**Kick-off: open-frame humanoid robot skeleton**

Robot makers and research groups want a full-size walking humanoid to which they add their own covers and software. Most can't afford to develop the body themselves. We will supply it bare, complete and running, 100 a year.

**What it must do**
- 28 driven main axes, and six driven motions in each hand.
- Carry 3 kg in each hand, and reach at least 550 mm from the shoulder to the middle of the palm.
- Walk on level floors, stand on either leg while the other swings, and squat and rise with both hands loaded.
- See the floor ahead and its own hands, and show its state to a person facing it.
- Work for about an hour on a charge. The supply is 48 V, as in our customers' chargers and test benches.

**Limits**
- It walks through a doorway 800 mm wide and 2,000 mm high with its arms down.
- It weighs no more than 80 kg. That is the rating of the stands our customers own, which hold a robot by two hooks 180 mm apart above its shoulders.
- It has an emergency stop to ISO 13850 that a bystander can reach. The joints must be without power within 3 s, and the robot must not drop as a dead weight.
- It is used indoors in dry rooms, at 5 to 35 °C.
- Buyers need places to fix their covers.

**Cost**
Parts and assembly should stay below 45,000 euros a robot.

**Who makes it**
We are a mid-sized machine builder with cutting, forming, joining and assembly shops and an electronics bench. Our usual suppliers cast, forge, extrude, mould, print, heat-treat, grind, coat and make circuit boards.

**Design reasoning**

**What one leg and a full hand ask**

I plan on 60 kg, but adding up the pieces points to about 69 kg, so the load cases use 70 kg. Thigh and shin are 385 and 360 mm long, and the ankle is 70 mm above the floor. Upper arm and forearm are 255 and 262 mm, and the middle of a held load is 110 mm beyond the wrist.

- Shoulder, arm straight out: 3 × 9.81 × 0.627 = 18 N m, before the arm's own weight.
- Ankle, standing on the ball of one foot, 95 mm ahead: 70 × 9.81 × 0.095 = 65 N m.
- Knee in a level-thigh squat, both hands loaded, the weight halfway along the thigh: 76 × 9.81 × 0.193 / 2 = 72 N m.
- Hip roll on one leg, taking 15 kg a leg: (40 × 0.105 + 15 × 0.226) × 9.81 = 74 N m.

**Keeping the knee's motor up at the hip**

A drive at the knee is the simple layout. Its motor, gears and main bearing alone weigh 2.2 kg, which at 385 mm from the hip adds 2.2 × 0.385² = 0.33 kg m² to every step. I put the drive at the hip instead, coaxial with the hip pitch drive, and take its motion down by a crank, a link and a lever on the shin. Both levers are 40 mm, so the knee gets the drive's full 75 N m rated and 210 N m peak throughout its range.

The price is force. At either end of the 130 degree range the link's arm is only 17 mm, so it carries 210 / 0.0169 = 12.4 kN. That calls for steel, 42CrMo4. The link is 10 mm thick and deepens to 28 mm in the middle; I estimate that it buckles at about 26 kN, still to be tested. Its pins are 16 mm. A hardened 10 mm pin across the thigh stops the shin before the link reaches dead centre.

A brace from the thigh to a bearing on the pitch drive's far end supports the leg on both sides of that drive.

**Fast legs, slim arms**

One gear type everywhere would be simpler to buy. But a 100:1 strain wave drive with the arm's 3,800 rpm motor turns at 228 deg/s, and a knee that folds 80 degrees in a quarter of a second averages 320. The legs therefore have two-stage planetary drives:

| Drive | Ratio | Rated / peak, N m | deg/s |
|---|---|---|---|
| Hip pitch, knee | 25 | 75 / 210 | 696 |
| Hip yaw, roll | 32 | 72 / 140 | 570 |
| Ankle, each | 30 | 35 / 70 | 480 |

Shoulder pitch and roll, arm yaw and elbow share one strain wave drive of 78 mm diameter, 31 N m rated and 70 N m peak, with a hollow shaft for the arm's lead. Four drive types fill 20 places, which serves the cost aim. We buy the motors, gears and bearings and make the housings. Neck and forearm roll need only 5 N m, so complete servo actuators are cheaper there than a fifth drive.

**An ankle moved by two motors at once**

One 35 N m drive for each ankle axis would miss the 65 N m. Two drives in the shin work cranks and rods on a shaft at the heel. Together they pitch the foot, and against each other they roll it. Both torques add up for either motion: 70 N m in pitch and 66 in roll. At the peak each rod carries 70 / 0.047 = 1.5 kN with the foot level. With the foot fully pitched and rolled, one crank's arm shrinks to 20 mm and its rod's force rises to 3.5 kN. The foot hangs on a cross with needle bearings on both axes.

**Wrists and hands**

Two 200 N linear actuators move each wrist in the same way, on levers of 21 and 19 mm. Each finger has a self-locking worm motor and the thumb has two, so a closed hand holds its load without current. Steel levers spread the motors' torque into the nylon digits.

**A frame without moulds**

Castings would need a tool for each shape, and every bearing seat and drive pilot would still be machined. At 100 robots a year that doesn't pay, so the structure is milled and turned from stock: 7075 aluminium in the limbs, pelvis and drives, and cheaper 6061 in the torso frame and foot plates. Plain aluminium plates up to 4 mm thick are laser-cut 5052. Where a leg piece is symmetrical, both legs use it, turned round, which saves programs and spares. Head, neck, palms and most of the digits' larger pieces are printed in PA12 powder. Their curved shapes cost nothing extra that way, while a mould would serve only 100 left palms a year.

The torso is a box 200 mm wide: two side frames, a floor, a chest tray and a top plate. Two plates join it rigidly to the pelvis. Frames, arms and legs carry threads and peg holes for buyers' covers.

**Battery, stop and leads**

A 48 V, 15 Ah pack holds 720 Wh and sits in a bent back plate, with the stop button below it. Brakes on every joint would add mass and cost, so there are none. The stop tells the computer to kneel, and 2 s later a contactor cuts the drives. Their drivers then short the motors, and the robot sinks damped. It parks on two M8 eye bolts, 180 mm apart, in the side frames.

Each leg has four leads, three of which hang from the pelvis in loops. Each arm has one, chained from drive to drive through the hollow shafts.

The camera looks 40 degrees down. With its 58 degree field it sees from 11 to 69 degrees below the horizon, and the neck tilts that by 25 degrees either way. A display sits in the face.

**Building and repairing it**

Drives are built and closed on the bench. The pelvis comes first, then the torso, each side's leg and arm, and the head. In each leg the knee drive goes on last, and its crank pin slides into the link. Eight screws release it again, and the drive stays closed. The arm leads are slow to replace: they are threaded with bare contacts and get their housings afterwards.

**Check against the brief**

- Axes: met, 28 and six in each hand.
- Reach: met, about 587 mm for 550, as the palm's middle is 70 mm beyond the wrist.
- Payload: to be tested. The shoulder's rating leaves 12.5 N m for the arm's own weight, which has yet to be added up, as has the hand's at the wrist. The load alone asks 3.3 N m of the wrist, which is rated 3.8 or more in mid-travel but about 3.0 at the ends, so there it is a short-time load. Pinched between thumb and finger at the rated 25 N, 3 kg needs a friction of 0.6. That leaves no margin against dropping it, so 3 kg must be carried in the closed hand, not pinched: there each finger bears only 29.4 / 4 = 7.4 N.
- Walking and standing on one leg: to be tested. The ankle has 70 N m for 65. The hip's roll axis tilts by 20 degrees, so its drive bears 74 × cos 20° = 70 N m, for 72 rated. Both margins are thin, and with 3 kg in each hand they are gone: 71 and 76 N m are short-time loads, and how long the windings bear them has to be worked out.
- Squat: not shown. The 72 N m of 75 rated assume the weight halfway along the thigh, but over a level thigh the hip's 100 degree range lets the trunk lean only 10 degrees. The knee's torque must be recalculated for that pose, then tested.
- Floor ahead, and hands held in front of the body: met. The camera sees the floor from 1.55 / tan 69° = 0.6 m ahead, and a hand 0.4 m ahead and as far down lies at 45 degrees. Display: met, 4.5 inches.
- An hour's work: to be tested. It allows a mean of 720 W.
- 48 V: met, the pack runs from 39 to 54.6 V. Buyers still have to confirm that their chargers stop at 54.6 V.
- Doorway: met, about 1,710 of 2,000 mm high and 620 of 800 mm wide, with the arms 7 degrees out to clear the hip drives.
- Mass: about 69 kg by estimate, under 80; to be weighed.
- Hooks: met, 180 mm apart, with eye bolts rated 140 kg each.
- Stop: power goes off after 2 s, so the 3 s are met. From behind, a bystander reaches the button 1.09 m up; from the front that takes a radio transmitter, still missing. Kneeling within that time, the damped sinking and the ISO 13850 proof are to be tested. A safe way down is missed: damping alone won't keep it from toppling onto someone. The kneel still has to be worked out so that, from any point of a step, it ends in a stable rest before the power goes. If 2 s are too short for that, the delay can rise to 2.5 s, which leaves relay and contactor 0.5 s to drop out.
- 5 to 35 °C: to be tested, above all the drives' heat.
- Cover fixings: met. With fixings only on the torso, waist, upper arms and toes, covers for the forearms, hips, thighs and shins would have no hold. The forearm housing, hip yoke, thigh and shin therefore have four M3 threads each, at some extra machining. In the legs these keep away from the most loaded walls: they sit in the cross bars of thigh and shin and in the edges of the yoke's front plate. Cover screws go in 4 mm there and in the forearm, but 3 mm in the thigh. In the forearm, more than 5 mm would press on the servo.
- Cost: not costed; parts and assembly must be priced against the 45,000 euros. Shared drives, bought servos, no moulds and no brakes serve it.

Other weak spots: the knee and ankle axes have 0.3 mm of end play, and when both wrist axes are far out together the actuators run out of stroke. Before release the play's effect on balance has to be calculated and a combined limit set for the wrist.

Not yet in the model that follows:
- Stable kneel: holds up release.
- Radio stop transmitter: likewise.
- Combined limit for the wrist's two axes: likewise.

design.py (build123d, millimetres) builds the pieces and their assembly, and ends with product, the parts list, where each made piece names the folder of its shop programs. Its other words: bodies: what moves as one, the first standing still; joins: how the copies of a body hold; joints: a tree, each at 0 in the pose drawn; flexible: thin and springy; loops: pins that close a linkage; couples: gears, screws, belts and cables; cables: drawn only; order: each copy with the way it comes from, and how far; show: about six seconds of the product at work; yearly: how many are made in a year; spec: the ratings, loads, sizes and flows of such a product; drives: what moves each axis; tools: tool points with their payload; balances: it walks, flies, swims or balances. Part 1 of 5:

FILE: design.py
"""Open-frame humanoid: 28 main axes and two six-drive hands, without its covers. x: its left, y: backward, z: up."""

import math
from collections import defaultdict
from functools import cache
from types import SimpleNamespace as Sizes

from build123d import *


# ---------------------------------------------------------------- skeleton
SHOULDER_X, SHOULDER_Z = 197, 1360
UPPER_ARM, FOREARM = 255, 262
HIP_X, HIP_Z = 105, 815
HIP_Y = -15  # the legs stand a little ahead of the torso's middle
HIP_TILT = 20  # the yaw axes lean forward
YAW_BEHIND = 124  # from the pitch axis back to the yaw axis
LEG_OUT = 15.5  # from the roll axis out to the middle of the leg
THIGH, SHIN, ANKLE_Z = 385, 360, 70
NECK_Y, NECK_PITCH_Z = 5, 1566
SIDES = {"left": 1, "right": -1}

POSE = {
    "left": Sizes(hip_yaw=-4, hip_roll=1, hip_pitch=0, ankle_pitch=16, ankle_roll=-6, shoulder_roll=7, arm_yaw=-90, elbow=1, wrist_pitch=8, finger=52, thumb_turn=70, thumb=28),
    "right": Sizes(hip_yaw=5, hip_roll=-8.5, hip_pitch=0, ankle_pitch=6, ankle_roll=5, shoulder_roll=6, arm_yaw=-90, elbow=4.5, wrist_pitch=-22, finger=48, thumb_turn=35, thumb=25),
}
NOD = 22
LIFT = 20.3

# ---------------------------------------------------------------- fits and screws
# Every screw in metal goes in with medium thread-locker.
PRESS = 0.02  # a shaft is so much larger than the ring that is pressed onto it
SEAT = 0.01  # the same for a ball bearing: k5
PILOT_PLAY = 0.1  # of a planetary drive in its bracket
SLIP = 0.04  # a pilot is so much smaller than its bore
BOND = 0.05  # glue line, on the diameter
LEAD = 0.5  # lead-in chamfer
NIP = 0.1  # a crossed roller ring stands so far proud of its seat: it is clamped before the faces beside it meet
DOWEL_PLAY = 0.02  # a dowel is pressed into one piece, and the other slips over it
DOWEL_BOND = 0.1  # round a dowel in a bought reducer's carrier, filled with retaining compound
END_PLAY = 0.3  # of the knee and both ankle axes, between their thrust washers
THRUST_T = 0.95  # such a washer, sold as 1 thick
EDGE_BREAK = 0.25  # on the square edges of pieces that are too long for the tumbler
RING_PLAY = 0.03  # an inner ring that is slid on, so that no force goes through its balls; on a stub it gets retaining compound
PITCH = {2: 0.4, 2.5: 0.45, 3: 0.5, 4: 0.7, 5: 0.8, 6: 1, 8: 1.25}
CLEAR = {2: 2.4, 2.5: 2.9, 3: 3.4, 4: 4.5, 5: 5.5, 6: 6.6, 8: 9}
HEAD = {2: 3.8, 2.5: 4.5, 3: 5.5, 4: 7, 5: 8.5, 6: 10, 8: 13}  # ISO 4762
KEY = {2: 1.5, 2.5: 2, 3: 2.5, 4: 3, 5: 4, 6: 5, 8: 6}
SUNK = 2.24  # ISO 10642 head, in diameters
BEARINGS = {"6801": (12, 21, 5), "6804": (20, 32, 7), "6809": (45, 58, 7), "6901": (12, 24, 6)}
SEATS = {size: od - SEAT for size, (_, od, _) in BEARINGS.items()}  # bores for the outer rings: N6
BOARD = 1.6
TIE_RISE = 5  # of a tied cable's middle over the wall
LEG_LEAD, ANKLE_LEAD, FOOT_LEAD, ARM_LEAD, FINGER_LEAD = 7.5, 5, 4.5, 4, 2.2  # over the sheath


# ---------------------------------------------------------------- sketches and features
# A sketch for the axis "x" is drawn in (y, z), for "y" in (x, z), for "z" in (x, y).
PLANES = {"x": Plane.YZ, "y": Plane.XZ, "z": Plane.XY}
AXES = {"x": Vector(1, 0, 0), "y": Vector(0, 1, 0), "z": Vector(0, 0, 1)}
CENTRE = [(0, 0)]


def point(axis, level, u, v):
    return Vector({"x": (level, u, v), "y": (u, level, v), "z": (u, v, level)}[axis])


def polar(r, angle, u=0, v=0):
    return u + r * math.cos(math.radians(angle)), v + r * math.sin(math.radians(angle))


def ring(pcd, count, start=0, u=0, v=0):
    return [polar(pcd / 2, start + 360 * k / count, u, v) for k in range(count)]


def grid(us, vs):
    return [(u, v) for u in us for v in vs]


def both(value):
    return -value, value


def disc(d, u=0, v=0):
    return Face(Wire.make_circle(d / 2, Plane((u, v, 0))))


def outline(*corners):
    """A polygon; a third number rounds that corner."""
    if sum(a[0] * b[1] - a[1] * b[0] for a, b in zip(corners, corners[1:] + corners[:1])) < 0:
        corners = corners[::-1]
    spots, runs = [Vector(*c[:2]) for c in corners], []
    for k, (c, at) in enumerate(zip(corners, spots)):
        a, b = (spots[k - 1] - at).normalized(), (spots[(k + 1) % len(spots)] - at).normalized()
        r, half = c[2] if len(c) > 2 else 0, math.radians(a.get_angle(b)) / 2
        runs.append((at + a * (r / math.tan(half)), at + (a + b).normalized() * (r / math.sin(half) - r), at + b * (r / math.tan(half))) if r else (at,))
    edges = []
    for run, after in zip(runs, runs[1:] + runs[:1]):
        edges += [Edge.make_three_point_arc(*run)] if len(run) > 1 else []
        edges += [Edge.make_line(run[-1], after[0])] if (run[-1] - after[0]).length > 1e-6 else []
    return Face(Wire(edges))


def mirrored(*half):
    """The corners of an outline that is symmetric about u = 0."""
    return (*half, *[(-c[0], *c[1:]) for c in half[::-1] if c[0]])


def rect(u0, u1, v0, v1, r=0):
    return outline((u0, v0, r), (u1, v0, r), (u1, v1, r), (u0, v1, r))


def wrap(*circles):
    """The outline of a belt round circles (u, v, radius), anticlockwise; a negative radius hollows it, 0 is a corner."""
    spans = []
    for (u, v, r), (p, q, s) in zip(circles, circles[1:] + circles[:1]):
        way = math.degrees(math.atan2(q - v, p - u) - math.acos((r - s) / math.hypot(p - u, q - v)))
        spans.append((polar(r, way, u, v), polar(s, way, p, q), way))
    edges = []
    for (u, v, r), before, span in zip(circles, spans[-1:] + spans, spans):
        turn = (span[2] - before[2]) % 360 - 360 * (r < 0)
        edges += [Edge.make_three_point_arc(before[1], polar(r, before[2] + turn / 2, u, v), span[0])] if r else []
        edges.append(Edge.make_line(span[0], span[1]))
    return Face(Wire(edges))


def slot(a, b, width):
    return wrap((*a, width / 2), (*b, width / 2))


def bow(r, start, end, width):
    """A slot along an arc about the origin, between two angles."""
    half, middle = width / 2, (start + end) / 2
    tips = polar(half, end + 90, *polar(r, end)), polar(half, start - 90, *polar(r, start))
    spots = [polar(r + half, start), polar(r + half, middle), polar(r + half, end), tips[0], polar(r - half, end), polar(r - half, middle), polar(r - half, start), tips[1]]
    return Face(Wire([Edge.make_three_point_arc(*(spots + spots)[k:k + 3]) for k in range(0, 8, 2)]))


def blend(r, first, *others):
    """Outlines joined into one, with a fillet in each inside corner."""
    face = first.fuse(*others).clean().faces()[0]
    inside = [v for v in face.vertices() if sum(face.is_inside(polar(0.2, 30 * k + 7, v.X, v.Y)) for k in range(12)) > 6]
    return face.fillet_2d(r, inside) if inside else face


def pad(axis, start, end, *sketches, mode=Mode.ADD):
    faces = [Pos(AXES[axis] * min(start, end)) * (PLANES[axis] * f) for s in sketches for f in s.faces()]
    extrude(faces, amount=abs(end - start), dir=AXES[axis], mode=mode)


def cut(axis, start, end, *sketches):
    pad(axis, start, end, *sketches, mode=Mode.SUBTRACT)


def trim(axis, sketch):
    pad(axis, -500, 500, sketch, mode=Mode.INTERSECT)


def spin(*corners, mode=Mode.ADD):
    """A profile of (radius, z), turned about z; a third number chamfers that corner."""
    spots, profile = [Vector(*c[:2]) for c in corners], []
    for k, (c, at) in enumerate(zip(corners, spots)):
        ends = [at + (spots[j % len(spots)] - at).normalized() * c[2] for j in (k - 1, k + 1)] if len(c) > 2 else [at]
        profile += [(e.X, e.Y) for e in ends]
    revolve(Plane.XZ * outline(*profile), Axis.Z, mode=mode)


def holes(axis, start, end, d, spots=CENTRE, mouth=0):
    """Holes from start to end; mouth is the width of a 90 degree chamfer or countersink at the start."""
    way = AXES[axis] * math.copysign(1, end - start)
    tool = Solid.make_cylinder(d / 2, abs(end - start))
    if mouth:
        tool = tool.fuse(Solid.make_cone(d / 2 + mouth, d / 2, mouth))
    add([Plane(point(axis, start, *s), z_dir=way) * tool for s in spots], mode=Mode.SUBTRACT)


def tapped(axis, face, inward, m, grip, spots):
    """Blind threads for screws that go in by grip."""
    holes(axis, face, face + inward * math.ceil(grip + 3.2 * PITCH[m]), m, spots)


def sunk(axis, start, end, m, spots):
    holes(axis, start, end, CLEAR[m], spots, mouth=(SUNK * m + 0.1 - CLEAR[m]) / 2)


def counterbored(axis, start, floor, end, m, spots):
    holes(axis, start, end, CLEAR[m], spots)
    holes(axis, start, floor, math.ceil(2 * HEAD[m] + 1) / 2, spots)


def rounded_loft(*rows):
    """A smooth body through rounded rectangles (z, x0, x1, y0, y1, corner radius)."""
    return Solid.make_loft([Pos(0, 0, z) * rect(*row).outer_wire() for z, *row in rows])


# ---------------------------------------------------------------- standard parts
def make_screw(kind, m, length):
    with BuildPart() as screw:
        shank = [(0, -length), (m / 2, -length, 0.12 * m)]
        if kind == "Cap":
            top, key = m, KEY[m]
            spin(*shank, (m / 2, 0), (HEAD[m] / 2, 0), (HEAD[m] / 2, top, 0.1 * m), (0, top))
        elif kind == "Button":
            top, key = 0.55 * m, KEY[m] * 0.83
            spin(*shank, (m / 2, 0), (0.875 * m, 0), (0.875 * m, 0.1 * m), (0.7 * m, 0.36 * m), (0.42 * m, top), (0, top))
        else:
            top, key = 0, KEY[m] * 0.8
            spin(*shank, (m / 2, -(SUNK - 1) * m / 2), (SUNK * m / 2, 0), (0, 0))
        cut("z", top - (0.33 if kind == "Button" else 0.5) * m, top, outline(*ring(key / math.cos(math.pi / 6), 6)))
    return screw.part


def make_tapping_screw(d, length):
    with BuildPart() as screw:
        spin((0, -length), (0.1 * d, -length), (d / 2, 0.8 * d - length), (d / 2, 0), (0.95 * d, 0), (0.95 * d, 0.48 * d), (0.62 * d, 0.83 * d), (0, 0.83 * d))
    return screw.part


def make_dowel(d, length):
    with BuildPart() as dowel:
        spin((0, 0), (d / 2, 0, 0.1 * d), (d / 2, length, 0.1 * d), (0, length))
    return dowel.part


def make_washer(bore, d, t):
    with BuildPart() as washer:
        pad("z", 0, t, disc(d) - disc(bore))
    return washer.part


def make_cable_bush(d, length):
    """Ribbed nylon, pushed into a hole of d; the ribs are drawn as a plain shank."""
    with BuildPart() as bush:
        spin((d / 2 - 1.2, 1, 0.6), (d / 2 + 1, 1, 0.4), (d / 2 + 1, 0), (d / 2 + PRESS, 0), (d / 2 + PRESS, -length, 0.3), (d / 2 - 1.2, -length, 0.6))
    return bush.part


def make_cable_tie(d):
    """Drawn tight round a cable of d that runs along x, on its adhesive mount."""
    with BuildPart() as tie:
        pad("z", 0, 1.5, rect(*both(6), *both(6), 1.5))
        pad("x", *both(1.5), wrap((0, TIE_RISE, d / 2 + 1), (-2, 1, 0), (2, 1, 0)) - disc(d + 0.2, 0, TIE_RISE))
    return tie.part


def make_bearing_inner(size):
    d, od, width = BEARINGS[size]
    with BuildPart() as inner:
        spin((d / 2, 0), (d / 2 + 0.16 * (od - d), 0), (d / 2 + 0.16 * (od - d), width), (d / 2, width))
    return inner.part


def make_bearing_outer(size):
    d, od, width = BEARINGS[size]
    with BuildPart() as outer:
        spin((d / 2 + 0.16 * (od - d) + 0.2, 0), (od / 2, 0, 0.3), (od / 2, width, 0.3), (d / 2 + 0.16 * (od - d) + 0.2, width))
    return outer.part


def make_roller_ring(size, outer):
    """One ring of a crossed roller bearing; the rollers are drawn as a ridge on the inner one."""
    d, od, width = size
    p, h, c = (d + od) / 4, 0.27 * width, width / 2
    with BuildPart() as race:
        if outer:
            spin((p + 0.25, 0), (od / 2, 0, LEAD), (od / 2, width, LEAD), (p + 0.25, width), (p + 0.25, c + h), (p + 0.25 + h, c), (p + 0.25, c - h))
        else:
            spin((d / 2, 0, LEAD), (p - 0.25, 0), (p - 0.25, c - h), (p, c - h), (p + h, c), (p, c + h), (p - 0.25, c + h), (p - 0.25, width), (d / 2, width, LEAD))
    return race.part


# ---------------------------------------------------------------- drives
# Each drive is drawn with its mounting face on z = 0 and its output toward +z.
def stage(module, sun, annulus, planets, width):
    """One stage of a planetary set, by its numbers of teeth."""
    return Sizes(sun_d=module * sun, ring_d=module * annulus, planet_d=module * (annulus - sun) / 2, planets=planets, width=width, ratio=1 + annulus / sun)


def planetary(**given):
    """The sizes of a planetary drive, with the levels that follow from them. tie, mount, hub_tie: the length and seat of the screws that close it, hold it and hold its hub."""
    s = Sizes(**given)
    s.back = s.front - s.roller[2]  # behind the crossed roller bearing
    s.split = s.back + s.roller[2] / 2  # hub and planet carrier meet inside it
    s.gear_end = s.back - s.flange - s.gear_l
    s.first_top = s.back - 5 - s.second.width  # the first stage lies inside the rotor
    s.first_end = s.first_top - s.first.width - 2
    s.stack_top = (s.back - s.flange if s.nested else s.gear_end) - 0.5 - s.motor.ends
    s.stack_end = s.stack_top - s.motor.stack
    s.rear = s.stack_end - 2  # the housing ends here
    s.cup_end = min(s.gear_end - 14, s.rear - 2)
    s.board_face = min(s.cup_end - 4.5, s.stack_end - s.motor.ends - 3)
    s.end = s.board_face - BOARD - s.lid
    s.flange_d = s.pcd + CLEAR[s.m] + 2.5
    bolts = ring(s.pcd, s.count)
    s.ties, s.mounts = bolts[::3], [b for k, b in enumerate(bolts) if k % 3]
    s.voids = [polar(s.void_pcd / 2, 360 / s.count * (k + j / (s.void_count + 1))) for k in range(s.count) for j in range(1, s.void_count + 1)]  # lightening, between the screws
    s.ratio = round(s.first.ratio * s.second.ratio)
    s.rated, s.speed = round(s.motor.torque * s.ratio * GEAR_YIELD), round(6 * s.motor.rpm / s.ratio)
    s.amps = peak_amps(s, GEAR_YIELD)
    return s


def peak_amps(s, gear_yield):
    return s.peak / s.ratio / gear_yield / (VOLTS / (s.motor.rpm * math.pi / 30))


VOLTS, GEAR_YIELD = 48, 0.94
# Right-angle board sockets, all plugged from the drive's rim. pitch and hole: of their supply pins.
XT60 = Sizes(piece="Drive socket", w=15.5, l=16, h=8.4, pitch=7.2, hole=2.8)  # XT60PW
XT30 = Sizes(piece="Ankle socket", w=14.5, l=13, h=5.7, pitch=5, hole=1.8)  # XT30PW 2+2, with the bus contacts
MICRO_FIT = Sizes(piece="Arm socket", w=12.7, l=9.9, h=7.4, pitch=3, hole=1)  # Micro-Fit 3.0, 2 x 3
BUS_SOCKET = Sizes(piece="Bus socket", w=8, l=6, h=4.5, pitch=1.25)  # 1.25 mm pitch, 4 ways: beside an XT60
# A motor's leads and its thermistor's end in potted pins, which go into spring sleeves in the driver board as the cover goes on.
BIG_PIN = Sizes(piece="Phase sleeve", d=3.5, sleeve=4.5, lug=5.5, inset=4.2)  # 70 A
SMALL_PIN = Sizes(piece="Small phase sleeve", d=2, sleeve=2.8, lug=4, inset=3.2)  # 25 A
HEAT_PIN = Sizes(piece="Thermistor sleeve", d=0.8, sleeve=1.5)
PHASE_ANGLES, SLEEVE_UP, SLEEVE_DOWN = (90, 197, 270), 2, 0.8

# The dowels run from the planet carrier through the hub into the link, and carry the torque.
HIP = planetary(  # hip pitch and knee
    name="Hip", od=150, fin=2.5, fin_pitch=3.5, m=5, count=12, pcd=132, tie=(40, -43.5), mount=(50, -43.5), pilot=108, rise=7.5, front=3, lip=2.5, roller=(60, 90, 13), roller_g=300,
    hub_d=70, hub_m=6, hub_tie=(12, 1), hub_ties=ring(46, 3, 30), outputs=ring(46, 6), dowel=(8, 24), dowels=ring(46, 3, 90),
    flange=5, gear_d=70, gear_l=16, nested=True, first_d=45, first=stage(0.5, 20, 80, 4, 8), second=stage(0.8, 20, 80, 4, 14), gear_g=900, rotor_bearing="6809",
    void_d=8.5, void_pcd=133.4, void_count=2, board_d=96, lid=5, dome=96, seam=0, socket=XT60, lanes=(0,), bus_lane=12.5, pin=BIG_PIN,
    motor=Sizes(od=122, stack=16, ends=6, gap_d=93, bore=77, rim=2.8, slots=24, torque=3.2, rpm=2900, grams=(400, 330, 280)), peak=210)
PELVIS = planetary(  # hip yaw and roll
    name="Pelvis", od=104, fin=1.8, fin_pitch=3.5, m=4, count=9, pcd=92, tie=(60, -69.5), mount=(80, -73), pilot=78, rise=9, front=-5, lip=7, roller=(50, 80, 13), roller_g=270,
    hub_d=62, hub_m=5, hub_tie=(16, -2.5), hub_ties=ring(38, 4), outputs=ring(38, 4, 30) + ring(38, 4, 60), dowel=(5, 35), dowels=ring(22, 4, 45),
    flange=4, gear_d=80, gear_l=12, nested=False, first_d=45, first=stage(0.5, 15, 75, 3, 12), second=stage(0.9, 18, 78, 4, 10), gear_g=660, rotor_bearing="6804",
    void_d=5.2, void_pcd=92.6, void_count=4, board_d=72, lid=4, dome=0, seam=80, socket=XT60, lanes=both(12.5), bus_lane=0, pin=BIG_PIN,
    motor=Sizes(od=85, stack=23, ends=5.5, gap_d=63, bore=51, rim=2.2, slots=18, torque=2.4, rpm=3040, grams=(291, 170, 191)), peak=140)
ANKLE = planetary(
    name="Ankle", od=88, fin=0, fin_pitch=0, m=3, count=9, pcd=78, tie=(45, -46.5), mount=(50, -45), pilot=71, rise=8, front=3, lip=4, roller=(40, 65, 10), roller_g=150,
    hub_d=49, hub_m=4, hub_tie=(12, 3.5), hub_ties=ring(28, 3), outputs=ring(28, 3, 40) + ring(28, 3, 80), dowel=(4, 20), dowels=ring(32, 3, 60),
    flange=4, gear_d=66, gear_l=6, nested=False, first_d=34, first=stage(0.4, 15, 75, 3, 9), second=stage(0.7, 20, 80, 4, 6), gear_g=320, rotor_bearing="6804",
    void_d=6.2, void_pcd=79, void_count=2, board_d=56, lid=4, dome=0, seam=0, socket=XT30, lanes=both(7.5), bus_lane=None, pin=SMALL_PIN,
    motor=Sizes(od=70, stack=18, ends=5, gap_d=51, bore=40, rim=2, slots=18, torque=1.25, rpm=2400, grams=(161, 110, 113)), peak=70)
HUB_PILOT, HUB_PILOT_H = 14, 2.5
SUN_AF, MAGNET_D, MESH = 16, 10, 0.4
COVER_FLANGE = 4
BOARD_M = 2.5
STUB_BEARING, STUB_L = "6804", 10  # steadies a drive's far end

ARM = Sizes(  # shoulder pitch and roll, arm yaw, elbow: a strain wave set 17 behind a crossed roller bearing
    name="Arm", od=78, m=3, pcd=71.5, pilot=62, rise=8.5, front=-4, back=-14, roller=(40, 65, 10), roller_g=150, hub_d=56, hub_pcd=48, bore=8.5,
    boss=-17.5, spline=-37.4, wall=-43.9, seat=-49.5, bays=-53.4, stack_top=-60.5, stack_end=-74.5, rear=-80, board_face=-82.5, end=-92, board_d=56, spigot=63, ratio=100,
    socket=MICRO_FIT, lanes=both(6.8), bus_lane=None, pin=SMALL_PIN,
    motor=Sizes(od=50, stack=14, ends=4, gap_d=35, bore=26, rim=1.6, slots=18, torque=0.42, rpm=3800, grams=(69, 43, 49)), rated=31, peak=70, speed=228)
ARM.ties, ARM.mounts = ring(ARM.pcd, 12, 15)[1::3], [b for k, b in enumerate(ring(ARM.pcd, 12, 15)) if k % 3 != 1]
ARM.outputs = ring(ARM.hub_pcd, 16, 11.25)
ARM.rear_ties, ARM.rear_mounts = ring(69.5, 4, 45), [polar(69.5 / 2, a) for a in (32, 90, 155, 205, 270, 328)]
ARM.dowel, ARM.dowels, ARM.amps = (4, 20), ring(69.5, 2, 67.5), peak_amps(ARM, 0.74)  # the dowels centre and clock the upper arm's drive
ARM_RING_D, ARM_RING, HUB_RECESS, ARM_LINK = 84, 6, 1.5, 8  # a bracket's ring on a drive's face, and a link on its hub
SPLINE_D, SPLINE_SCREWS, WAVE_PD, WAVE_HUB = 60, ring(54, 12, 15), 43.2, 4.6
FLEX_BOSS, FLEX_H, FLEX_BORE, FLEX_M, FLEX_SCREWS = 27.2, 3.6, 11, 5, ring(19, 6)
SHAFT_D, WAVE_BORE = 12, 11
REAR_BEARING = ARM.board_face - BOARD - 0.9  # its front face. The front bearing locates the shaft, whose tail slides in this one
PRELOAD = Sizes(bore=12.2, d=14.8, t=0.2, waves=3, fitted=0.6, free=1.2, drawn=0.8)  # a wave washer between the shaft's shoulder and that bearing: 20 N
CLIP_GROOVE, CLIP_SLOT, CLIP_T, CLIP_B, CLIP_LUG, CLIP_GAP, CLIP_HOLE = 10.5, 1.1, 1, 1.8, 3.3, 3, 1.5  # DIN 471, on the wave generator's seat
TUBE_D, TUBE_BORE, TUBE_PLAY = 8, 7.2, 0.1  # keeps the cable off the motor's hollow shaft: bonded in the hub, guided in the cover
ENCODER_D, ENCODER_T = 25, 3.2  # it runs 0.5 over its chips
ARM_BAYS = [(32, start + 15, end - 15, 11) for start, end in ((-32, 32), (45, 90), (90, 135), (155, 205), (225, 270), (270, 315))]  # lightening, between the screws
ARM_HOLLOW, HUB_HOLLOW = (72, -17, -37), (38, -0.5)  # round the flexspline, and in the hub's face: diameter and levels
ARM_DOTS, ARM_SCOOP = (-28, -39, -50, -61), (-34.5, -83)  # down the front of the upper arm, and the flat at its top
SHOULDER_FLANGE_D, SHOULDER_FLANGE, SHOULDER_SCREWS = 96, (-22, -28), ring(87, 8, 22.5)


def board_screws(s):
    return [polar(s.board_d / 2 - 3.5, a) for a in (60, 180, 300)]


def socket_span(s):
    """From side to side of a driver's sockets."""
    ends = [y + side * kind.w / 2 for kind, y in sockets_of(s) for side in both(1)]
    return min(ends), max(ends)


def sockets_of(s):
    return [(s.socket, y) for y in s.lanes] + [(BUS_SOCKET, s.bus_lane)] * (s.bus_lane is not None)


def socket_mouth(s):
    return math.floor(2 * math.sqrt((s.board_d / 2) ** 2 - socket_span(s)[1] ** 2)) / 2


def supply_pins(s):
    """Plus and minus of each socket; an XT30's bus contacts lie beside them."""
    shift = -2 * (s.socket is XT30)
    return [(socket_mouth(s) - s.socket.l + 3, y + shift + v) for y in s.lanes for v in both(s.socket.pitch / 2)]


def phase_pins(s):
    return [polar(s.board_d / 2 - s.pin.inset, a) for a in PHASE_ANGLES]


def thermistor_pins(s):
    return [polar(s.board_d / 2 - 2.5, a) for a in (245, 251)]


def make_stator(motor):
    with BuildPart() as stack:
        pad("z", 0, motor.stack, disc(motor.od) - disc(motor.gap_d))
        with PolarLocations(motor.gap_d / 2, motor.slots):
            Box(2.4, 1.2, 2 * motor.stack, mode=Mode.SUBTRACT)
    return stack.part


def make_windings(s):
    """Potted, with the pins of the three phases and of the thermistor."""
    motor, board = s.motor, s.board_face - s.stack_end
    outer, inner, edge = motor.od / 2 - motor.rim, motor.gap_d / 2 + 1.3, 0.3 * motor.ends
    posts = [(at, s.pin.lug) for at in phase_pins(s)] + [(tuple(sum(c) / 2 for c in zip(*thermistor_pins(s))), 4)]
    with BuildPart() as windings:
        for foot, top in ((0, -motor.ends), (motor.stack, motor.stack + motor.ends)):
            spin((inner, foot), (outer, foot), (outer, top, edge), (inner, top, edge))
        pad("z", 1.5 - motor.ends, -motor.ends - 0.3, *[slot(at, polar((inner + outer) / 2, math.degrees(math.atan2(at[1], at[0]))), d) for at, d in posts])
        pad("z", -motor.ends, board + SLEEVE_UP + 0.5, *[disc(d, *at) for at, d in posts[:3]], slot(*thermistor_pins(s), 2.4))
        pad("z", board + SLEEVE_UP + 0.5, board - BOARD - 0.5, *[disc(s.pin.d, *at) for at in phase_pins(s)], *[disc(HEAT_PIN.d, *at) for at in thermistor_pins(s)])
    return windings.part


def make_sleeve(pin):
    """Origin: the board's face."""
    with BuildPart() as sleeve:
        spin((pin.d / 2, SLEEVE_UP, 0.3), (pin.sleeve / 2 + 0.3, SLEEVE_UP), (pin.sleeve / 2 + 0.3, 0), ((pin.sleeve - BOND) / 2, 0), ((pin.sleeve - BOND) / 2, -BOARD - SLEEVE_DOWN), (pin.d / 2, -BOARD - SLEEVE_DOWN))
    return sleeve.part


def make_rotor(motor):
    with BuildPart() as rotor:
        pad("z", -2, motor.stack + 2, disc(motor.gap_d - 1.2) - disc(motor.bore))
    return rotor.part


def fins(s, top, bottom):
    """The corners of the cooling grooves between two levels, from the top down."""
    r, corners = s.od / 2, []
    for k in range(int((top - bottom - 1) / s.fin_pitch) if s.fin else 0):
        z = top - 1.5 - k * s.fin_pitch
        corners += [(r, z), (r - s.fin, z), (r - s.fin, z - 2), (r, z - 2)]
    return corners


def make_drive_cap(s):
    """Carries the output bearing and centres the drive in its bracket. Its lip takes the preload of all the drive's screws."""
    r, seat, step, top = s.od / 2, s.roller[1] / 2, s.back + 1.5, s.front + s.lip
    with BuildPart() as cap:
        spin((seat - 3.5, s.front), (seat - 3.5, top, 0.3), ((s.pilot - PILOT_PLAY) / 2, top, LEAD), ((s.pilot - PILOT_PLAY) / 2, 0), (r, 0, 0.3), *fins(s, 0, step), (r, step, 0.3),
             ((s.flange_d - SLIP) / 2, step), ((s.flange_d - SLIP) / 2, s.back + NIP, 0.3), (seat, s.back + NIP, LEAD), (seat, s.front, 0.4))
        holes("z", 0, s.back, CLEAR[s.m], s.mounts)
        holes("z", 0, s.back, s.m, s.ties)
        if s is HIP:
            holes("z", s.back, -3, 13, ring(109.6, 18, 14.5))  # lightening
    return cap.part


def make_drive_housing(s):
    r, top, floor = s.od / 2, s.back + 1.5 - 3 * NIP, s.back - s.flange  # the rim stands off the cap, so that the reducer's flange is clamped
    bore, neck = (s.motor.od + BOND) / 2, s.motor.od / 2 - s.motor.rim + 1
    with BuildPart() as housing:
        spin((s.flange_d / 2, top, 0.3), (r, top, 0.3), *fins(s, top if s.nested else floor, s.rear), (r, s.rear, 0.3), (bore, s.rear, LEAD), (bore, s.stack_top),
             (neck, s.stack_top), (neck, floor, 0.3), (s.flange_d / 2, floor))
        holes("z", floor, s.rear, CLEAR[s.m], s.ties + s.mounts)
        holes("z", s.rear, floor - 2, s.void_d, s.voids)
    return housing.part


def make_drive_hub(s):
    journal = (s.roller[0] + PRESS) / 2
    with BuildPart() as hub:
        spin((0, s.split + NIP), (journal, s.split + NIP, LEAD), (journal, s.front), (s.hub_d / 2, s.front, 0.3), (s.hub_d / 2, s.rise, LEAD),
             ((HUB_PILOT - SLIP) / 2, s.rise), ((HUB_PILOT - SLIP) / 2, s.rise + HUB_PILOT_H, LEAD), (0, s.rise + HUB_PILOT_H))
        holes("z", s.rise, s.split, s.hub_m, s.outputs)
        counterbored("z", s.rise, s.hub_tie[1], s.split, s.hub_m, s.hub_ties)
        holes("z", s.rise, s.split, s.dowel[0] - PRESS, s.dowels)
    return hub.part


def make_rotor_cup(s):
    """Carries the magnet ring; it runs on the reducer's neck and drives the sun by a hexagon through its whole floor."""
    r, seat, top = (s.motor.bore - BOND) / 2, SEATS[s.rotor_bearing] / 2, s.stack_top + 2
    floor = rotor_bearing_z(s)
    face = floor + BEARINGS[s.rotor_bearing][2]
    with BuildPart() as cup:
        spin((r - 2, top, 0.3), (r, top, LEAD), (r, s.rear), (r + 1.5, s.rear), (r + 1.5, s.cup_end, LEAD), (SUN_AF / 2, s.cup_end),
             (SUN_AF / 2, floor - 1), (seat - 2.5, floor - 1), (seat - 2.5, floor), (seat, floor), (seat, face, LEAD), (r - 2, face))
        cut("z", s.cup_end, floor, outline(*ring((SUN_AF + BOND) / math.cos(math.pi / 6), 6)))
    return cup.part


def rotor_bearing_z(s):
    return min(s.gear_end - 1, s.cup_end + 13) - BEARINGS[s.rotor_bearing][2]


def socket_box(s):
    """Two corners of the room that the driver's sockets and their plugs take."""
    low, high = socket_span(s)
    return (socket_mouth(s) - s.socket.l - 1.6, low - 1.5, s.end - STUB_L), (s.od / 2 + 4, high + 1.5, s.board_face - BOARD)


def socket_notch(s, seat):
    """Opens the cover over the driver's sockets, takes its three screws and clears the motor's pins."""
    (x0, y0, z0), (x1, y1, z1) = socket_box(s)
    cut("z", z0, z1, rect(x0, x1, y0, y1, 3.5))
    holes("z", seat, s.end - 1, BOARD_M, board_screws(s))
    holes("z", seat, seat - 1.2, s.pin.lug + 1.5, phase_pins(s))
    holes("z", seat, seat - 1.2, 6.5 if s.board_d < 90 else 7.5, [polar(s.board_d / 2 - 2.5, 248)])


def stub(end, bore):
    """The corners of a hollow journal on a cover's outside."""
    d, _, width = BEARINGS[STUB_BEARING]
    shoulder = end - STUB_L + width
    return [(d / 2 + 1.7, end), (d / 2 + 1.7, shoulder), ((d - RING_PLAY) / 2, shoulder), ((d - RING_PLAY) / 2, end - STUB_L, LEAD), (bore / 2, end - STUB_L, LEAD)]


def make_drive_cover(s, steadied=False):
    r, room, spigot = s.od / 2, s.motor.od / 2 - s.motor.rim + 1, s.motor.od / 2
    seat, under, clear = s.board_face - BOARD, s.rear - COVER_FLANGE, s.stack_end - s.motor.ends - 1
    with BuildPart() as cover:
        if s.dome:
            outside = [(r - 2, s.rear), (r - 2, under, 1), (room + 2, under), (room + 1, clear - 2), (s.dome / 2, s.end)]
            inside = [(s.board_d / 2 + 1.5, seat), (s.board_d / 2 + 1.5, s.board_face - 0.5), (room - 3, clear - 1), (room, clear)]
        else:
            outside, inside = [(r, s.rear, 0.3), (r, s.end, 1)], [(room, seat)]
        middle = [*stub(s.end, 12), (6, seat - 1.5)] if steadied else [(s.seam / 2, s.end), (s.seam / 2, s.end + 0.5), (0, s.end + 0.5), (0, seat - 1.5)] if s.seam else [(0, s.end), (0, seat - 1.5)]
        spin((room, s.rear + 1.5), (spigot, s.rear + 1.5, 0.3), (spigot, s.rear), *outside, *middle, (s.board_d / 2 - 7, seat - 1.5), (s.board_d / 2 - 7, seat), *inside)
        if s.dome:
            holes("z", s.rear, under, CLEAR[s.m], s.ties + s.mounts)
        else:
            counterbored("z", s.end, s.tie[1], s.rear, s.m, s.ties)
            counterbored("z", s.end, s.mount[1], s.rear, s.m, s.mounts)
        socket_notch(s, seat)
    return cover.part


def make_gear_case(s):
    """The bought planetary set's flange, its two ring gears and its neck."""
    r, wall, inner = s.gear_d / 2, s.second.ring_d / 2, s.first.ring_d / 2
    bore, _, width = BEARINGS[s.rotor_bearing]
    neck, relief, low, shaft = (bore - RING_PLAY) / 2, s.roller[1] / 2 - 5, rotor_bearing_z(s), s.first.sun_d / 2
    with BuildPart() as case:
        front = [(wall, s.back - 2.5), (relief, s.back - 2.5), (relief, s.back)] if relief > wall else [(wall, s.back)]
        nose = [(s.first_d / 2, s.gear_end), (s.first_d / 2, s.first_end, LEAD), (neck + 1.7, s.first_end)] if s.first_d > bore else [(neck + 1.7, s.gear_end)]
        spin(*front, ((s.flange_d - SLIP) / 2, s.back, 0.3), ((s.flange_d - SLIP) / 2, s.back - s.flange, 0.3), (r, s.back - s.flange), (r, s.gear_end, LEAD), *nose,
             (neck + 1.7, low + width), (neck, low + width), (neck, low, LEAD), (shaft, low), (shaft, s.first_end + 1.5), (inner, s.first_end + 1.5), (inner, s.gear_end + 1.5), (wall, s.gear_end + 1.5))
        holes("z", s.back, s.back - s.flange, CLEAR[s.m], s.ties + s.mounts)
    return case.part


def planets(gears):
    return [disc(gears.planet_d - MESH, *at) for at in ring(gears.sun_d + gears.planet_d, gears.planets)]


def make_gear_carrier(s):
    """Its output carrier. The gears of both stages, and the carrier between them, are drawn in one with it and without teeth."""
    journal, top = s.roller[0] / 2, s.back - 2
    with BuildPart() as carrier:
        spin((0, s.split), (journal - 0.02, s.split, LEAD), (journal - 0.02, s.back), (journal + 3, s.back), (journal + 3, top), (0, top))
        pad("z", top, top - s.second.width, *planets(s.second))
        pad("z", top, s.first_top, disc(s.second.sun_d - MESH))
        pad("z", s.first_top + 2.5, s.first_top, disc(s.first.ring_d - 2))
        pad("z", s.first_top, s.first_top - s.first.width, *planets(s.first))
        holes("z", s.split, top, s.hub_m, s.hub_ties)
        holes("z", s.split, s.back - 1, s.dowel[0] + DOWEL_BOND, s.dowels)
    return carrier.part


def make_gear_sun(s):
    """The first stage's sun, with the hexagon for the rotor and the seat of the encoder's magnet."""
    with BuildPart() as sun:
        pad("z", s.first_top - 0.5, rotor_bearing_z(s) - 1, disc(s.first.sun_d - MESH / 2))
        pad("z", rotor_bearing_z(s) - 1, s.cup_end, outline(*ring(SUN_AF / math.cos(math.pi / 6), 6)))
        holes("z", s.cup_end, s.cup_end + 1, MAGNET_D + BOND)
    return sun.part


def make_encoder_magnet():
    with BuildPart() as magnet:
        spin((0, 0), (MAGNET_D / 2, 0, 0.2), (MAGNET_D / 2, 2.5, 0.2), (0, 2.5))
    return magnet.part


def make_driver_board(s, bore=0):
    with BuildPart() as board:
        pad("z", 0, BOARD, disc(s.board_d) - disc(bore) if bore else disc(s.board_d))
        holes("z", 0, BOARD, 2.7, board_screws(s))
        holes("z", 0, BOARD, s.socket.hole, supply_pins(s))
        holes("z", 0, BOARD, s.pin.sleeve, phase_pins(s))
        holes("z", 0, BOARD, HEAT_PIN.sleeve, thermistor_pins(s))
    return board.part


def make_drive_socket(kind):
    """Keyed by a cut corner. Origin: the middle of its mouth's lower edge."""
    half, key = kind.w / 2, kind.h / 4
    with BuildPart() as socket:
        pad("x", -kind.l, 0, outline((-half, 0), (half, 0), (half, kind.h - key), (half - key, kind.h), (-half, kind.h)))
    return socket.part


def make_arm_housing(flanged=False):
    s, r = ARM, ARM.od / 2
    bore, neck, seat = (s.motor.od + BOND) / 2, s.motor.od / 2 - s.motor.rim + 1, SEATS["6901"] / 2
    top, under = SHOULDER_FLANGE
    flange = [(r, top), (SHOULDER_FLANGE_D / 2, top, LEAD), (SHOULDER_FLANGE_D / 2, under, LEAD), (r, under)] if flanged else []
    d, near, far = ARM_HOLLOW
    hollow = [(SPLINE_D / 2 + 1, far), (d / 2, far), (d / 2, near), (SPLINE_D / 2 + 1, near)]
    with BuildPart() as housing:
        spin((s.roller[1] / 2, s.front - NIP, LEAD), (r, s.front - NIP, 0.3), *flange, (r, s.rear, 0.3), (s.spigot / 2, s.rear, 0.3), (s.spigot / 2, s.stack_end), (bore, s.stack_end, LEAD), (bore, s.stack_top),
             (neck, s.stack_top), (neck, s.seat - 6), (seat, s.seat - 6, LEAD), (seat, s.seat), (10, s.seat), (10, s.wall - 1), (22.5, s.wall - 1), (22.5, s.wall), (SPLINE_D / 2, s.wall),
             (SPLINE_D / 2, s.spline - 2, LEAD), (SPLINE_D / 2 + 1, s.spline - 2), *hollow, (SPLINE_D / 2 + 1, s.back), (s.roller[1] / 2, s.back))
        tapped("z", s.front, -1, s.m, 6, s.ties + s.mounts)
        tapped("z", s.wall, -1, 3, 5.5, SPLINE_SCREWS)
        tapped("z", s.rear, 1, s.m, 8, s.rear_ties + s.rear_mounts)
        cut("z", s.rear, s.bays, *[bow(*bay) for bay in ARM_BAYS])
        if flanged:
            holes("z", top, under, CLEAR[4], SHOULDER_SCREWS)
        else:
            holes("x", -r, 1.6 - r, 2.2, grid((0,), ARM_DOTS))
    return housing.part


def make_arm_cap():
    s = ARM
    with BuildPart() as cap:
        spin((s.hub_d / 2 + 0.5, s.front), (s.hub_d / 2 + 0.5, 2, 0.3), ((s.pilot - SLIP) / 2, 2, LEAD), ((s.pilot - SLIP) / 2, 0), (s.od / 2 + 1, 0, 0.3), (s.od / 2 + 1, s.front, 0.3))
        holes("z", 0, s.front, CLEAR[s.m], s.mounts)
        sunk("z", 0, s.front, s.m, s.ties)
    return cap.part


def make_arm_hub():
    s, journal, bore = ARM, (ARM.roller[0] + PRESS) / 2, (TUBE_D + TUBE_PLAY) / 2
    with BuildPart() as hub:
        spin((bore, s.boss - 2, 0.3), ((FLEX_BORE - SLIP) / 2, s.boss - 2, 0.3), ((FLEX_BORE - SLIP) / 2, s.back + NIP), (journal, s.back + NIP, LEAD), (journal, s.front), (journal + 4.5, s.front),
             (journal + 4.5, s.front + 0.5), (s.hub_d / 2, s.front + 0.5), (s.hub_d / 2, s.rise, LEAD), (HUB_HOLLOW[0] / 2, s.rise, 0.3), (HUB_HOLLOW[0] / 2, HUB_HOLLOW[1]), (bore, HUB_HOLLOW[1], 2))
        tapped("z", s.rise, -1, 3, 6, s.outputs)
        tapped("z", s.back, 1, FLEX_M, 7, FLEX_SCREWS)
    return hub.part


def make_arm_washer():
    """Clamps the output bearing's inner ring to the hub."""
    with BuildPart() as washer:
        spin((FLEX_BORE / 2, ARM.boss, 0.3), (FLEX_BOSS / 2, ARM.boss), (FLEX_BOSS / 2, ARM.boss + 0.5), (23, ARM.boss + 0.5), (23, ARM.back), (FLEX_BORE / 2, ARM.back, 0.3))
        holes("z", ARM.back, ARM.boss, CLEAR[FLEX_M], FLEX_SCREWS)
    return washer.part


def make_arm_shaft():
    s, r, d = ARM, (ARM.motor.bore - BOND) / 2, (SHAFT_D + SEAT) / 2
    nose, shoulder = (WAVE_BORE - BOND) / 2, s.wall - WAVE_HUB  # the wave generator is bonded between shoulder and circlip
    front, rear, tail = s.seat - 6, REAR_BEARING + PRELOAD.fitted, (SHAFT_D - RING_PLAY) / 2
    groove = [(nose, s.spline + CLIP_SLOT), (CLIP_GROOVE / 2, s.spline + CLIP_SLOT), (CLIP_GROOVE / 2, s.spline), (nose, s.spline)]
    with BuildPart() as shaft:
        spin((s.bore / 2, s.spline + 3, 0.3), (nose, s.spline + 3, LEAD), *groove, (nose, shoulder), (d, shoulder, 0.2), (d, front), (7.3, front), (7.3, s.stack_top + 3.5), (r + 1.5, s.stack_top + 3.5), (r + 1.5, s.stack_top + 2), (r, s.stack_top + 2),
             (r, s.stack_end - 2.5, LEAD), (7.25, s.stack_end - 2.5), (7.25, rear, 0.2), (tail, rear), (tail, REAR_BEARING - 5, LEAD), (s.bore / 2, REAR_BEARING - 5, 0.3))
    return shaft.part


def make_wave_washer():
    """Origin: the middle of its height."""
    w, steps = PRELOAD, 8 * PRELOAD.waves
    rims = [Edge.make_spline([(*at, (w.drawn - w.t) / 2 * math.cos(2 * math.pi * k / 8) - w.t / 2) for k, at in enumerate(ring(d, steps))], periodic=True) for d in (w.bore, w.d)]
    with BuildPart() as washer:
        add(Solid.extrude(Face.make_surface_from_curves(*rims), (0, 0, w.t)))
    return washer.part


def make_circlip():
    r, eyes = CLIP_GROOVE / 2, grid(both(CLIP_GAP / 2 + 1.7), (-CLIP_GROOVE / 2 - 0.8,))
    with BuildPart() as clip:
        pad("z", 0, CLIP_T, disc(2 * r + 1.6 * CLIP_B, 0, 0.2 * CLIP_B), *[disc(CLIP_LUG, *at) for at in eyes])
        cut("z", 0, CLIP_T, disc(CLIP_GROOVE), rect(*both(CLIP_GAP / 2), -2 * r, 0))
        holes("z", 0, CLIP_T, CLIP_HOLE, eyes)
    return clip.part


def make_arm_cover(steadied=False, hung=False, domed=False):
    s, seat = ARM, ARM.board_face - BOARD
    outer, floor, guide = SEATS["6801"] / 2, REAR_BEARING - 5, TUBE_D + TUBE_PLAY
    with BuildPart() as cover:
        middle = stub(s.end, guide) if steadied else [(guide / 2, s.end, 0.3)]
        outside = [(s.od / 2, s.rear - 4, LEAD), (31.5, s.rear - 4), (30.5, s.rear - 7), (22, s.end)] if domed else [(s.od / 2, s.end, LEAD)]
        spin((s.board_d / 2 + 1.5, s.rear + 2), ((s.spigot - SLIP) / 2, s.rear + 2, 0.3), ((s.spigot - SLIP) / 2, s.rear), (s.od / 2, s.rear, 0.3), *outside, *middle,
             (guide / 2, floor - 0.5), (outer - 2, floor - 0.5), (outer - 2, floor), (outer, floor), (outer, REAR_BEARING, 0.3), (s.board_d / 2 - 7, REAR_BEARING), (s.board_d / 2 - 7, seat), (s.board_d / 2 + 1.5, seat))
        counterbored("z", s.end, s.rear - (4 if domed else 8), s.rear, s.m, s.rear_ties)
        if hung:
            holes("z", s.end, s.rear, CLEAR[s.m], s.rear_mounts)
            holes("z", s.end, s.rear, s.dowel[0] + DOWEL_PLAY, s.dowels)
            cut("z", s.end, ARM_SCOOP[1], rect(-s.od, ARM_SCOOP[0], *both(s.od / 2)))
        socket_notch(s, seat)
    return cover.part


def make_circular_spline():
    with BuildPart() as spline:
        spin((0.501 * WAVE_PD, ARM.spline), ((SPLINE_D - 0.02) / 2, ARM.spline, LEAD), ((SPLINE_D - 0.02) / 2, ARM.wall, LEAD), (0.501 * WAVE_PD, ARM.wall))
        holes("z", ARM.spline, ARM.wall, 3.5, SPLINE_SCREWS)
    return spline.part


def make_flexspline():
    r, s = 0.4965 * WAVE_PD, ARM
    with BuildPart() as cup:
        spin((FLEX_BORE / 2, s.boss), (FLEX_BOSS / 2, s.boss), (FLEX_BOSS / 2, s.boss - 0.3), (r, s.boss - 0.3, 1.8), (r, s.wall), (r - 0.7, s.wall), (r - 0.7, s.boss - 0.9, 1.5),
             (FLEX_BOSS / 2, s.boss - 0.9), (FLEX_BOSS / 2, s.boss - FLEX_H), (FLEX_BORE / 2, s.boss - FLEX_H))
        holes("z", s.boss, s.boss - FLEX_H, CLEAR[FLEX_M], FLEX_SCREWS)
    return cup.part


def make_wave_generator():
    r, s = 0.475 * WAVE_PD, ARM
    with BuildPart() as plug:
        spin((WAVE_BORE / 2, s.spline), (r - 4, s.spline), (r - 4, s.spline - 2), (r - 1.5, s.spline - 2), (r - 1.5, s.spline), (r, s.spline), (r, s.wall + 0.3),
             (9.4, s.wall + 0.3), (9.4, s.wall - WAVE_HUB), (WAVE_BORE / 2, s.wall - WAVE_HUB))
    return plug.part


def make_cable_tube(end):
    with BuildPart() as tube:
        pad("z", end, HUB_HOLLOW[1] - 2, disc(TUBE_D) - disc(TUBE_BORE))
    return tube.part


def make_encoder_ring():
    with BuildPart() as magnet:
        pad("z", 0, ENCODER_T, disc(ENCODER_D) - disc(14.5 + BOND))
    return magnet.part


# ---------------------------------------------------------------- hip and leg
SHELF_TOP = 88  # the yaw drives' mounting face, up their axes from the roll axes
PLATE = 8  # a bracket's wall under a pelvis drive
ROLL_FACE = 101  # the roll drives' mounting face, behind the pitch axis
YOKE_TOP = SHELF_TOP - PELVIS.rise
YOKE_ROOF, YOKE_RIB = 12, 58
HOOD_HALF, HOOD_WALL, HOOD_DEEP, HOOD_END = 58, 5, 28, -16  # two cheeks beside the roll drive take the leg's pitch torque up into the roof
PAIR_GAP = 19  # from the middle of the leg to each finned drive
PAIR_RING = 7
CARRIER_FOOT = 10
KNEE_LEVER, KNEE_LEVER_ANGLE = 40, 115  # crank and shin lever alike: a parallelogram
KNEE_PIN = polar(KNEE_LEVER, KNEE_LEVER_ANGLE)
LINK_T, LINK_W, LINK_EYE, LINK_PIN, BUSH_D = 10, 12, 26, 16, 18  # for 12.4 kN: the peak torque on the 17 mm arm of the straight knee
LINK_NECK, LINK_FLANK, LINK_BELLY = 25, 85, 150  # from either eye: the neck's end, and where the belly begins and is deepest
LINK_FLANK_W, LINK_BELLY_W, LINK_SWEEP = 16, 28, 60  # the link's depths there, and the radius between its slopes
CRANK_T, CRANK_PIN_H, CRANK_FILLET = 6, LINK_T + 0.5, 1
HORN_TOP, HORN_SCREWS, SADDLE_SCREWS = -58, [(19, -72), (33, -84), (19, -90), (33, -106)], [(-32, -100), (32, -100)]
SADDLE_X, SADDLE_END, THIGH_OUT = 40, -116, 46
THIGH_DOWELS = grid(both(31), (-86,))  # they take the link's force and the hip's torque from the thigh into the coupling
THIGH_FRONT, THIGH_WALL_Y, THIGH_TOP = -57, -50, -142

THIGH_HIP_HALF, THIGH_WAIST = 43, -178  # where the inner wall begins to taper
THIGH_WINDOWS, THIGH_WINDOW_W = [(-202, -164), (-263, -217), (-315, -279)], 31
THIGH_BACK, WEB_T, WEB_SCREWS = 34, 2, [(side * x, z) for x, z in ((36.6, -215), (33.3, -262), (29.9, -310)) for side in both(1)]
THIGH_PLUGS = {"Thigh plug": ((16, 42, 9), 0, 0), "Ankle plug": ((14.5, 30, 6), 0, 72)}  # on the inner wall: size, and place across and down it
BRACE_W, BRACE_FOOT, BRACE_SCREWS = 46, -38, grid(both(13), (-152, -168))
SHIN_HALF, SHIN_BOSS, SHIN_WALL = 16, 25, 6
KNEE_GAP, KNEE_OUT, KNEE_R = SHIN_HALF + THRUST_T + END_PLAY / 2, 29, 28
KNEE_STOP, KNEE_STOP_Z = (10, 60), 50  # a hardened pin across the thigh, so far above the knee: the shin meets it just past both ends of its range, well before the link's dead centres
ANKLE_DRIVES = {"upper": (-1, 240), "lower": (1, 140)}  # the side that the crank is on (inner, outer), height above the ankle
SHIN_BAYS = [(-105, -58), (-193, -113), (-281, -201), (-322, -289)]
CROSS = 38
FORK_GAP, FORK_OUT, FORK_R = CROSS / 2 + THRUST_T + END_PLAY / 2, 28, 17
ANKLE_LEVER, ANKLE_CRANK_T, CRANK_BOSS, BALL_HALF = 47, 6, 3, 8
ROD_X = SHIN_BOSS - SHIN_WALL + ANKLE.rise + ANKLE_CRANK_T + CRANK_BOSS + BALL_HALF
ROD_END_H, ROD_GRIP, ROD_D = 36, 12, 8
FOOT_TOP, SOLE_T = 24 - ANKLE_Z, 8
FOOT_BASE, FOOT_SCREWS, HEEL_SCREWS = 7, grid(both(21), both(12)), grid(both(21), (ANKLE_LEVER + 15,)) + grid(both(21), (ANKLE_LEVER - 13,))
FOOT_CIRCLES = [(14, -128, 40), (2, -95, 56), (118, -8, -80), (14, 45, 32)]  # toe, ball, waist and heel of one side
SENSOR_BOARD, SENSOR_SCREWS, FOOT_BOARD_Y, INSTEP_H = (46, 40), grid(both(19), both(16)), -104, 9
FILM_T, FILM_TAIL_Y, FILM_HOLE = 0.5, -8, 12  # the whole load passes a film between sole and plate; its tail comes up under the foot board, so far from its middle
FILM_HOLE_AT, FILM_TOP = [(0, FOOT_BOARD_Y + FILM_TAIL_Y + 4)], SOLE_T + FILM_T - ANKLE_Z
SOLE_PLATE_T, SOLE_SCREWS = 3, [(side * x, y) for x, y in ((42, -120), (42, -88), (30, 0), (35, 48)) for side in both(1)]  # it closes the foot's pockets and backs the whole film
TREAD = Sizes(width=5, deep=2, toe=(-60, -25), ball=(-10, 10, 30))  # notches in the sole's edge, by their angles on the outline's circles; cut right through
KNEE_NEEDLES, KNEE_WASHER = (22, 28, 10), (24, 40, THRUST_T)  # HK2210, and the thrust washer between shin and thigh
ANKLE_NEEDLES, ANKLE_WASHER = (12, 16, 10), (14, 20, THRUST_T)
KNEE_SEAT, ANKLE_SEAT = KNEE_NEEDLES[1] - 2 * PRESS, ANKLE_NEEDLES[1] - PRESS  # a drawn cup in light metal: about R6
CUP_SUNK, DISH_DEEP = 0.2, 0.8  # of a cup under its seat's face; of the dish inside a ring of screws
KNEE_STUB = Sizes(d=KNEE_NEEDLES[0], length=KNEE_NEEDLES[2], bore=15, flange=43, m=3, screws=ring(35, 4, 45), neck=24, dish=0, wall=KNEE_OUT - KNEE_GAP, reach=KNEE_OUT - SHIN_HALF - CUP_SUNK)
ANKLE_STUB = Sizes(d=ANKLE_NEEDLES[0], length=ANKLE_NEEDLES[2], bore=7, flange=30, m=2.5, screws=ring(23.5, 6, 30), neck=14, dish=17, wall=FORK_OUT - FORK_GAP, reach=FORK_OUT - CROSS / 2 - CUP_SUNK)


def turned_by(spots, angle):
    return [polar(math.hypot(u, v), math.degrees(math.atan2(v, u)) + angle) for u, v in spots]


def upright(spots):
    """A drive's hole pattern with its first hole up."""
    return turned_by(spots, 90)


def make_hip_yoke():
    """Hangs from the yaw drive and holds the roll drive. Origin: the yaw axis, at the roll axis's height."""
    face, r, under = ROLL_FACE - YAW_BEHIND, PELVIS.od / 2, YOKE_TOP - YOKE_ROOF
    front = wrap((0, 0, r), (HOOD_HALF - 8, HOOD_END, 8), (HOOD_HALF - 17, YOKE_TOP - 17, 17), (17 - HOOD_HALF, YOKE_TOP - 17, 17), (8 - HOOD_HALF, HOOD_END, 8))
    with BuildPart() as yoke:
        pad("y", face - PLATE, face, front)
        pad("y", face, face + HOOD_DEEP, (front & rect(*both(HOOD_HALF), HOOD_END, YOKE_TOP)) - rect(*both(HOOD_HALF - HOOD_WALL), -r, under, 14))
        pad("z", under, YOKE_TOP, blend(10.2, disc(66), rect(*both(HOOD_HALF - 17), face - PLATE, face + HOOD_DEEP)) & rect(*both(r), face, r))
        pad("y", face - 2 * PLATE, face - PLATE, rect(*both(r - 14), YOKE_RIB, YOKE_TOP, 4))
        holes("y", face, face - PLATE, PELVIS.pilot, mouth=LEAD)
        holes("y", face, face - PLATE, PELVIS.m, upright(PELVIS.mounts))
        holes("z", YOKE_TOP, under, HUB_PILOT, mouth=LEAD)
        holes("z", YOKE_TOP, under, CLEAR[PELVIS.hub_m], PELVIS.outputs)
        holes("z", YOKE_TOP, under, PELVIS.dowel[0] + DOWEL_PLAY, PELVIS.dowels)
        for side in both(1):
            tapped("x", side * HOOD_HALF, -side, 3, 4, grid((face - PLATE / 2,), (0, 45)))  # for the covers
    return yoke.part


def make_hip_carrier():
    """Turns with the roll drive and holds the pitch drive by its ring. Origin: where roll and pitch axes cross."""
    face, back = LEG_OUT - PAIR_GAP, ROLL_FACE - PELVIS.rise
    with BuildPart() as carrier:
        pad("x", face, face + PAIR_RING, wrap((0, 0, HIP.od / 2), (back, -36, 0), (back, 36, 0)))
        pad("y", back - CARRIER_FOOT, back, rect(*both(28), *both(36), 14))
        holes("x", face, face + PAIR_RING, HIP.pilot, mouth=LEAD)
        holes("x", face, face + PAIR_RING, HIP.m, upright(HIP.mounts))
        holes("y", back, back - 4, HUB_PILOT, mouth=LEAD)
        holes("y", back, back - CARRIER_FOOT, CLEAR[PELVIS.hub_m], PELVIS.outputs)
        holes("y", back, back - CARRIER_FOOT, PELVIS.dowel[0] + DOWEL_PLAY, PELVIS.dowels)
    return carrier.part


def make_knee_coupling():
    """Joins the pitch drive's output to the knee drive's housing and the thigh; the knee crank turns inside it."""
    floor, wall = HIP.rise - PAIR_GAP, PAIR_GAP - PAIR_RING
    with BuildPart() as coupling:
        pad("x", floor, wall, disc(126))
        pad("x", wall, PAIR_GAP, blend(8, disc(HIP.od), rect(*both(THIGH_WALL_Y), SADDLE_END, 0, 6)))
        pad("x", PAIR_GAP, SADDLE_X, rect(*both(THIGH_WALL_Y), SADDLE_END, HORN_TOP - 4, 6) - disc(HIP.od + 2))
        holes("x", PAIR_GAP, floor + CRANK_T, HIP.pilot, mouth=LEAD)
        cut("y", *both(80), rect(floor + CRANK_T, wall, -90, -17, 7.5))  # the link leaves here
        cut("x", wall, SADDLE_X, rect(*both(22), SADDLE_END + 7, -83, 8))
        holes("x", PAIR_GAP, wall, HIP.m, upright(HIP.mounts))
        holes("x", floor, floor + CRANK_T, HUB_PILOT, mouth=LEAD)
        sunk("x", floor + CRANK_T, floor, HIP.hub_m, upright(HIP.outputs))
        holes("x", floor, floor + CRANK_T, HIP.dowel[0] + DOWEL_PLAY, upright(HIP.dowels))
        holes("x", SADDLE_X, wall, HIP.dowel[0] - PRESS, THIGH_DOWELS)
        tapped("x", SADDLE_X, -1, 5, 11, SADDLE_SCREWS)
        for side in both(1):
            tapped("y", side * THIGH_WALL_Y, side, 5, 8, HORN_SCREWS)
    return coupling.part


def crank_pin_profile():
    """The hardened pin as it is ground, from its root's fillet to its tip: (radius, z)."""
    r = (LINK_PIN - SLIP) / 2
    return [polar(CRANK_FILLET, a, r + CRANK_FILLET, CRANK_T + CRANK_FILLET) for a in range(270, 179, -15)] + [(r, CRANK_T + CRANK_PIN_H - LEAD), (r - LEAD, CRANK_T + CRANK_PIN_H)]


def make_knee_crank(stock=0):
    """stock: what is left on the pin for grinding."""
    with BuildPart() as crank:
        pad("z", 0, CRANK_T, wrap((0, 0, 32), (KNEE_LEVER, 0, LINK_EYE / 2)))
        pad("z", CRANK_T, CRANK_T + CRANK_PIN_H, disc(LINK_PIN - SLIP + 2 * stock, KNEE_LEVER))
        if stock:
            pad("z", CRANK_T, CRANK_T + stock, disc(LINK_PIN - SLIP + 2 * CRANK_FILLET, KNEE_LEVER))
        else:
            fillet(crank.edges().filter_by(GeomType.CIRCLE).group_by(Axis.Z)[1].sort_by(SortBy.RADIUS)[0], CRANK_FILLET)
            chamfer(crank.edges().sort_by(Axis.Z)[-1], LEAD)
        holes("z", 0, CRANK_T, HUB_PILOT, mouth=LEAD)
        holes("z", 0, CRANK_T, HIP.dowel[0] + DOWEL_PLAY, HIP.dowels)
        sunk("z", CRANK_T, 0, HIP.hub_m, HIP.outputs)
    return crank.part
